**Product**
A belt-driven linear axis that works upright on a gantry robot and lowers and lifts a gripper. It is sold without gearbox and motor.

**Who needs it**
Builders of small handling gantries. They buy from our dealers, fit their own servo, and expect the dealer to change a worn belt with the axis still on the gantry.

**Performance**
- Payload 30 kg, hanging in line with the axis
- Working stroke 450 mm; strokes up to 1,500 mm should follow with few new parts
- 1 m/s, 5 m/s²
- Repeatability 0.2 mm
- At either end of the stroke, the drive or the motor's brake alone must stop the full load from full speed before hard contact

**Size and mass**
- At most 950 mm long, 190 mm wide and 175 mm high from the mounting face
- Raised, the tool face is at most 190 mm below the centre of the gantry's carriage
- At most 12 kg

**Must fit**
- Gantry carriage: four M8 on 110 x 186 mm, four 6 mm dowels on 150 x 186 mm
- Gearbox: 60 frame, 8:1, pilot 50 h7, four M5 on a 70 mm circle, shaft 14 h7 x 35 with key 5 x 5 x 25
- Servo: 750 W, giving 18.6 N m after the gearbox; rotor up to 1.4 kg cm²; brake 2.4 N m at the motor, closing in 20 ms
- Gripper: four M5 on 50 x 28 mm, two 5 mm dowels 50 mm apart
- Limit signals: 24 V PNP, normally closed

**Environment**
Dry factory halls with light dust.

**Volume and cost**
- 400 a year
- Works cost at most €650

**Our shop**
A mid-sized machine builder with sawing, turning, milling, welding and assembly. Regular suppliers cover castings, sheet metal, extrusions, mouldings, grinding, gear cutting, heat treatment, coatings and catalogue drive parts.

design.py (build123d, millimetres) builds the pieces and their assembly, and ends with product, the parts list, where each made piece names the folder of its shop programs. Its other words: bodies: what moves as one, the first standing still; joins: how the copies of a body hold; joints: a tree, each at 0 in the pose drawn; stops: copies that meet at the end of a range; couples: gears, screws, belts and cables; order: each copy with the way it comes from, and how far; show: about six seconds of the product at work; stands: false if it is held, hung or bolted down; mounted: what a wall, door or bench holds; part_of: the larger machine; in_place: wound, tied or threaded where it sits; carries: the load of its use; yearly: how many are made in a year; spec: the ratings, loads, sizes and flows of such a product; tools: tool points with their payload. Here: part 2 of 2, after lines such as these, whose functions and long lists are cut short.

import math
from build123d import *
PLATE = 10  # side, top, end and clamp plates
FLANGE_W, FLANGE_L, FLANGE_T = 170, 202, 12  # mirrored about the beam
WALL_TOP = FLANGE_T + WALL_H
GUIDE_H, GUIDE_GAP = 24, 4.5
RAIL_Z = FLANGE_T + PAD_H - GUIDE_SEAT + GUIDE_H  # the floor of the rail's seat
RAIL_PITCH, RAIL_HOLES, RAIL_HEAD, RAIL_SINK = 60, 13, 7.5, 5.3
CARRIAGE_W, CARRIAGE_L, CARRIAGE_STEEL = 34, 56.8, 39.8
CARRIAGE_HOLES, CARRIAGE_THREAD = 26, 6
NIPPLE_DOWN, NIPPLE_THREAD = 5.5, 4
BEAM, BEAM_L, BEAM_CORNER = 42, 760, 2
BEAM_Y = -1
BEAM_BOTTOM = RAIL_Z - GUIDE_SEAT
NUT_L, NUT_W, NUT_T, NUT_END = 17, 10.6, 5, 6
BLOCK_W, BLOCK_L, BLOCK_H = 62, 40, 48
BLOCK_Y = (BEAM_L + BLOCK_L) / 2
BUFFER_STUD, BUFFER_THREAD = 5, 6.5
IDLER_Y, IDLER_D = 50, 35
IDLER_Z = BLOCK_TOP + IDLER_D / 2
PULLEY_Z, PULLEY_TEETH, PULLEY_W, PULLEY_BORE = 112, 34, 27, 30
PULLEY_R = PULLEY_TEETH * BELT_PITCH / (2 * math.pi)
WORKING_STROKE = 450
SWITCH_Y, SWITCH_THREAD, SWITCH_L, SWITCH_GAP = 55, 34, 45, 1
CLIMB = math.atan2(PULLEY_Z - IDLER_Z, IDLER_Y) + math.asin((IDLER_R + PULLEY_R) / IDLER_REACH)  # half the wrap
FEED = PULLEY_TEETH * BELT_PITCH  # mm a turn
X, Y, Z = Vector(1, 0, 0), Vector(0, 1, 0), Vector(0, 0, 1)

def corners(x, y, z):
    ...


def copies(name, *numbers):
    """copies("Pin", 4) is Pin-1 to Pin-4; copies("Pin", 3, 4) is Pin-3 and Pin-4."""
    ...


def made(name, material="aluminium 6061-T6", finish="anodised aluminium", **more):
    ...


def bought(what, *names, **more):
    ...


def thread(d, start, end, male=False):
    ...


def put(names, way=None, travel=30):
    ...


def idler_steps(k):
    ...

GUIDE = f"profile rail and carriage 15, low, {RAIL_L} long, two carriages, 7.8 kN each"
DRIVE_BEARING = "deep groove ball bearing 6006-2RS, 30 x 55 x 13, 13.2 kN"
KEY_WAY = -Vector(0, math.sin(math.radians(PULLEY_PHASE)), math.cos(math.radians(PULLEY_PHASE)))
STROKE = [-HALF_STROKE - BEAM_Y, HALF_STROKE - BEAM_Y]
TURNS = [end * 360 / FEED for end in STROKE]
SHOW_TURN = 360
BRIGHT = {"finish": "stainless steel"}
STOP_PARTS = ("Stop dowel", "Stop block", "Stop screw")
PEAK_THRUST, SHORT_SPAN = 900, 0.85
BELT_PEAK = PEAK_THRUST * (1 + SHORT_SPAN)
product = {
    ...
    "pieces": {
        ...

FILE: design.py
        **made("Idler spacer", "free-cutting steel 11SMnPb30", "blackened steel"),
        **made("Beam", "aluminium 6063-T6"),
        **made("End block"), **made("End plate"), **made("Clamp plate"), **made("Tension plate"), **made("Belt jaw"),
        **made("Switch flag", "mild steel S235", "zinc steel"), **made("Long switch flag", "mild steel S235", "zinc steel"),
        **bought("timing belt HTD 5M, 25 wide, open, 895 long, black polyurethane with high-flex steel cords, 3000 N working tension", "Belt",
                 material="TPU", finish="black rubber", grams=105, flexible=True),
        **bought("timing pulley HTD 5M, 34 teeth, 25 mm belt, two flanges, no hub, bore 30 H7, keyway", "Pulley", material="aluminium 6061", finish="aluminium", grams=115),
        **bought(GUIDE, "Rail", material="bearing steel", finish="ground steel", grams=950),
        **bought(GUIDE, "Guide block", material="bearing steel", finish="blackened steel", grams=150, threads=[
            *[thread(4, (x, y, z), (x, y, z - CARRIAGE_THREAD - 0.5)) for x, y, z in corners(CARRIAGE_HOLES / 2, CARRIAGE_HOLES / 2, GUIDE_H)],
            thread(4, (CARRIAGE_L / 2, 0, GUIDE_H - NIPPLE_DOWN), (CARRIAGE_L / 2 - NIPPLE_THREAD - 2, 0, GUIDE_H - NIPPLE_DOWN))]),
        **bought("grease nipple M4, straight", "Grease nipple", material="steel", finish="zinc steel", grams=1,
                 threads=[thread(4, (0, 0, 0), (0, 0, -NIPPLE_THREAD), male=True)]),
        **bought("T-slot nut for profile, slot 6, M4, drop-in with ball, steel", "Rail nut", "Flag nut", material="mild steel", finish="zinc steel", grams=6.8,
                 threads=[thread(4, (0, 0, 0.9), (0, 0, -NUT_T))]),
        **bought("BEARING 6005", "Shaft bearing inner ring", "Shaft bearing outer ring"),
        **bought(DRIVE_BEARING, "Drive bearing inner ring", material="bearing steel", finish="ground steel", grams=40),
        **bought(DRIVE_BEARING, "Drive bearing outer ring", material="bearing steel", finish="ground steel", grams=76),
        **bought("BEARING 6001", "Idler bearing inner ring", "Idler bearing outer ring"),
        **bought("parallel key DIN6885 A 8 x 7 x 20, steel C45", "Pulley key", material="steel C45", finish="bright steel", grams=8),
        **bought("inductive limit switch M8 x 45, flush, 2 mm, PNP normally closed, 24 V 0.2 W, with M8 plug", "Limit switch",
                 material="brass", finish="nickel", grams=12, threads=[thread(8, (0, 0, 0), (0, 0, SWITCH_THREAD), male=True)]),
        **bought("polyurethane bumper 8 x 5 with steel stud M4", "Buffer", material="TPU", finish="#b4b464 plastic", grams=1,
                 threads=[thread(4, (0, 0, 0), (0, 0, -BUFFER_STUD), male=True)]),
        **bought("ISO4035 M8x1", "Switch nut"),
        **bought("ISO2338 4x10", "Foot dowel", "Top dowel", "Support dowel", "Stop dowel", "Beam dowel", "Jaw dowel"),
        **bought("ISO2338 5x12", "End dowel"),
        # Every screw but the two tension screws goes in with medium-strength thread locker.
        # The M3 screws are class 12.9: at 2 N m four of them hold a jaw on its plate with 2,600 N of friction, against the belt's 1,665 at most.
        **bought("ISO4762 M3x12", "Clamp screw", finish="nickel"),  # 0.6 N m in the slots, where the tension screws take the pull
        **bought("ISO4762 M3x16", "Jaw screw", finish="nickel"),
        **bought("ISO4762 M4x12", "Guide screw", "Top screw", "Stop screw", **BRIGHT),
        **bought("ISO4762 M4x16", "Rail screw", **BRIGHT),
        **bought("ISO4762 M4x20", "Tension screw", **BRIGHT),
        **bought("ISO4762 M5x12", "Axle screw", "End plate screw", **BRIGHT),
        **bought("ISO4762 M5x16", "Foot screw", "Support screw", **BRIGHT),
        **bought("ISO4762 M5x40", "Port screw", **BRIGHT),
        **bought("ISO4762 M12x50", "Core screw", **BRIGHT),
        **bought("ISO7380 M4x10", "Cover screw", **BRIGHT),
        **bought("ISO10642 M4x12", "Flag screw", **BRIGHT),
    },
    "bodies": {
        "head": ["Flange-1"],
        "beam": ["Beam-1", "Rail-1", "End plate-1", "Clamp plate-1", "Tension plate-1", *copies("Rail nut", RAIL_HOLES), *copies("Rail screw", RAIL_HOLES),
                 "Switch flag-1", "Long switch flag-1", *copies("Flag nut", 4), *copies("Flag screw", 4), *copies("End block", 2), *copies("Core screw", 2),
                 *copies("Port screw", 4), *copies("Buffer", 4), *copies("End dowel", 2), *copies("End plate screw", 4), *copies("Belt jaw", 2),
                 *copies("Jaw screw", 8), *copies("Clamp screw", 8), *copies("Tension screw", 2), *copies("Beam dowel", 4), *copies("Jaw dowel", 2)],
        "pulley": ["Drive shaft-1", "Pulley-1", "Pulley key-1", "Shaft bearing inner ring-1", "Drive bearing inner ring-1"],
        "near idler": ["Idler roller-1", *copies("Idler bearing outer ring", 2)],
        "far idler": ["Idler roller-2", *copies("Idler bearing outer ring", 3, 4)],
    },
    "joins": [
        *[[part, "Drive shaft-1", "press"] for part in ("Pulley-1", "Shaft bearing inner ring-1", "Drive bearing inner ring-1")],
        *[[ring, f"Idler roller-{k // 2 + 1}", "press"] for k, ring in enumerate(copies("Idler bearing outer ring", 4))],
        *[[pin, "Flange-1", "press"] for pin in copies("Foot dowel", 2)],
        *[[pin, "Side plate-1", "press"] for pin in copies("Top dowel", 2)],
        *[[pin, "Bearing support-1" if k < 2 else "Gearbox support-1", "press"] for k, pin in enumerate(copies("Support dowel", 4))],
        *[[pin, "Side plate-1" if k < 2 else "Drive plate-1", "press"] for k, pin in enumerate(copies("Stop dowel", 4))],
        *[[pin, "End block-2", "press"] for pin in copies("End dowel", 2)],
        *[[pin, "Beam-1", "press"] for pin in copies("Beam dowel", 4)],
        *[[pin, "End block-1", "press"] for pin in copies("Jaw dowel", 2)],
    ],
    # Strokes to 1,500 need only a longer beam, rail and belt. The gantry's guard must keep hands from between blocks and head.
    "joints": [
        {"name": "Stroke", "type": "slide", "on": "head", "moves": "beam", "at": [0, 0, RAIL_Z], "axis": list(Y), "range": STROKE},
        {"name": "pulley", "type": "hinge", "on": "head", "moves": "pulley", "at": [0, 0, PULLEY_Z], "axis": list(-X), "range": TURNS},
        {"name": "near idler", "type": "hinge", "on": "head", "moves": "near idler", "at": [0, -IDLER_Y, IDLER_Z], "axis": list(X)},
        {"name": "far idler", "type": "hinge", "on": "head", "moves": "far idler", "at": [0, IDLER_Y, IDLER_Z], "axis": list(X)},
    ],
    "stops": [
        {"joint": "stroke", "at": STROKE[0], "between": ["Buffer-3", "End cover-2"]},
        {"joint": "stroke", "at": STROKE[1], "between": ["Buffer-1", "End cover-1"]},
    ],
    # The belt is tensioned to 900 N: at mid-stroke each span rings at 130 Hz. Its slack side keeps 135 N at least.
    # The belt is no loop: both its ends are clamped to the beam.
    "couples": [
        {"follows": "stroke", "drive": "pulley", "ratio": FEED / 360, "between": ["Belt jaw-1", "Pulley-1"], "belt": "Belt-1"},
        {"follows": "near idler", "drive": "pulley", "between": ["Idler roller-1", "Pulley-1"], "belt": "Belt-1", "crossed": True},
        {"follows": "far idler", "drive": "pulley", "between": ["Idler roller-2", "Pulley-1"], "belt": "Belt-1", "crossed": True},
    ],
    # Electrics: the two limit switches only. Each takes 24 V, 10 mA at its own M8 plug on the drive face (pin 1 +24 V,
    # pin 3 0 V, pin 4 signal) from the user's servo drive. They open 455 mm apart and stay open as far as the buffers.
    # The user's motor has a rotor of 1.4 kg cm2 at most, and a spring-applied brake of 2.4 N m (19 at the pulley) that closes in 20 ms.
    "tools": [{"on": "End block-1", "at": [0, BEAM_Y - BLOCK_Y - BLOCK_L / 2, BEAM_BOTTOM + BLOCK_H / 2],
               "payload_kg": 30}],
    "order": [
        put("Beam-1"), put(copies("Beam dowel", 2), -Y), put(copies("Beam dowel", 3, 4), Y),
        put(copies("Rail nut", RAIL_HOLES) + copies("Flag nut", 4), Y, BEAM_L),
        put("Rail-1", -Z), put(copies("Rail screw", RAIL_HOLES), -Z),  # rail and guide blocks are held against their datum flanks while they are screwed down
        put(["Switch flag-1", "Long switch flag-1"], -X), put(copies("Flag screw", 4), -X),
        put(copies("Guide block", 2), Y, 480),
        put("Grease nipple-1", -Y, 10), put("Grease nipple-2", Y, 10),
        {"group": "flange", "steps": [put("Flange-1"), put(copies("Foot dowel", 2), Z)]},
        put("@flange", -Z), put(copies("Guide screw", 8), -Z),
        {"group": "head", "steps": [
            put("Side plate-1"), put(copies("Top dowel", 2), Z),
            *[put(copies(name, 2), -X) for name in STOP_PARTS],
            idler_steps(1), put("@idler 1", -X), idler_steps(2), put("@idler 2", -X), put(copies("Axle screw", 2), X),
            {"group": "pulley unit", "steps": [
                put("Drive shaft-1"), put("Pulley key-1", KEY_WAY, 10), put("Pulley-1", X, 50),
                put(["Shaft bearing inner ring-1", "Shaft bearing outer ring-1"], X),
                put(["Drive bearing inner ring-1", "Drive bearing outer ring-1"], -X),
                put("Bearing support-1", X), put("Gearbox support-1", -X), put(copies("Support dowel", 4), Z),
                put("Top plate-1", Z), put(copies("Support screw", 4), Z)]},
            put("@pulley unit", Z, 80), put(copies("Top screw", 4), Z),
            {"group": "drive wall", "steps": [put("Drive plate-1"), *[put(copies(name, 3, 4), X) for name in STOP_PARTS]]},
            put("@drive wall", -X, 40), put(copies("Axle screw", 3, 4), -X), put(copies("Top screw", 5, 6), Z)]},
        put("@head", Z, 80), put(copies("Foot screw", 8), -Z),
        put("End block-1", -Y), put(["Core screw-1", *copies("Port screw", 2)], -Y, 60), put(copies("Buffer", 2), Y, 10),
        put("End block-2", Y), put(["Core screw-2", *copies("Port screw", 3, 4)], Y, 60), put(copies("Buffer", 3, 4), -Y, 10),
        put(copies("End dowel", 2), Y), put("End plate-1", Y), put(copies("End plate screw", 4), Y),
        put(copies("Jaw dowel", 2), Z), put(copies("Belt jaw", 2), Z),
        {"put": ["Belt-1"], "in_place": "threaded"},  # through the open ends of the head, which is also how it is changed
        put(["Clamp plate-1", "Tension plate-1"], Z), put(copies("Jaw screw", 8), Z),
        put(copies("Tension screw", 2), Y), put(copies("Clamp screw", 8), Z),
        put("End cover-1", -Y), put(copies("Cover screw", 4), -Y), put("End cover-2", Y), put(copies("Cover screw", 5, 8), Y),
        put(copies("Limit switch", 2), -X), put(copies("Switch nut", 2), -X),
    ],
    "show": [
        {"move": {"pulley": -SHOW_TURN}, "seconds": 1.1},
        {"move": {"pulley": SHOW_TURN}, "seconds": 1.9},
        {"move": {"pulley": -SHOW_TURN}, "seconds": 1.9},
        {"move": {"pulley": 0}, "seconds": 1.1},
    ],
    "carries": [{"on": ["End block-1"], "newtons": 300, "way": list(-Y)}],  # in use the beam hangs upright and this is 30 kg of weight
    "spec": {"grams": 10700,
             "size": [FLANGE_W, BEAM_L + 2 * BLOCK_L + PLATE, WALL_TOP + PLATE],
             "mates": [["Gearbox support-1", "PCD 70"]],
             # The user's 750 W servo and 8:1 gearbox give 18.6 N m at the pulley; 510 N lift the rated load at 5 m/s2.
             "work": [{"drive": "pulley", "by": "motor", "out": "stroke", "travel": WORKING_STROKE, "newtons": 510, "rated": 18600}],
             "loads": [{"joint": "pulley", "newton_metres": PEAK_THRUST * PULLEY_R / 1000},
                       {"on": "Pulley-1", "newtons": (2 * BELT_PEAK - PEAK_THRUST) * math.sin(CLIMB), "way": list(-Z)},
                       {"on": "Idler roller-1", "newtons": 2 * BELT_PEAK * math.sin(CLIMB / 2), "way": [0, -math.sin(CLIMB / 2), math.cos(CLIMB / 2)]},
                       {"on": "Belt jaw-1", "newtons": BELT_PEAK, "way": list(Y)}]},
}
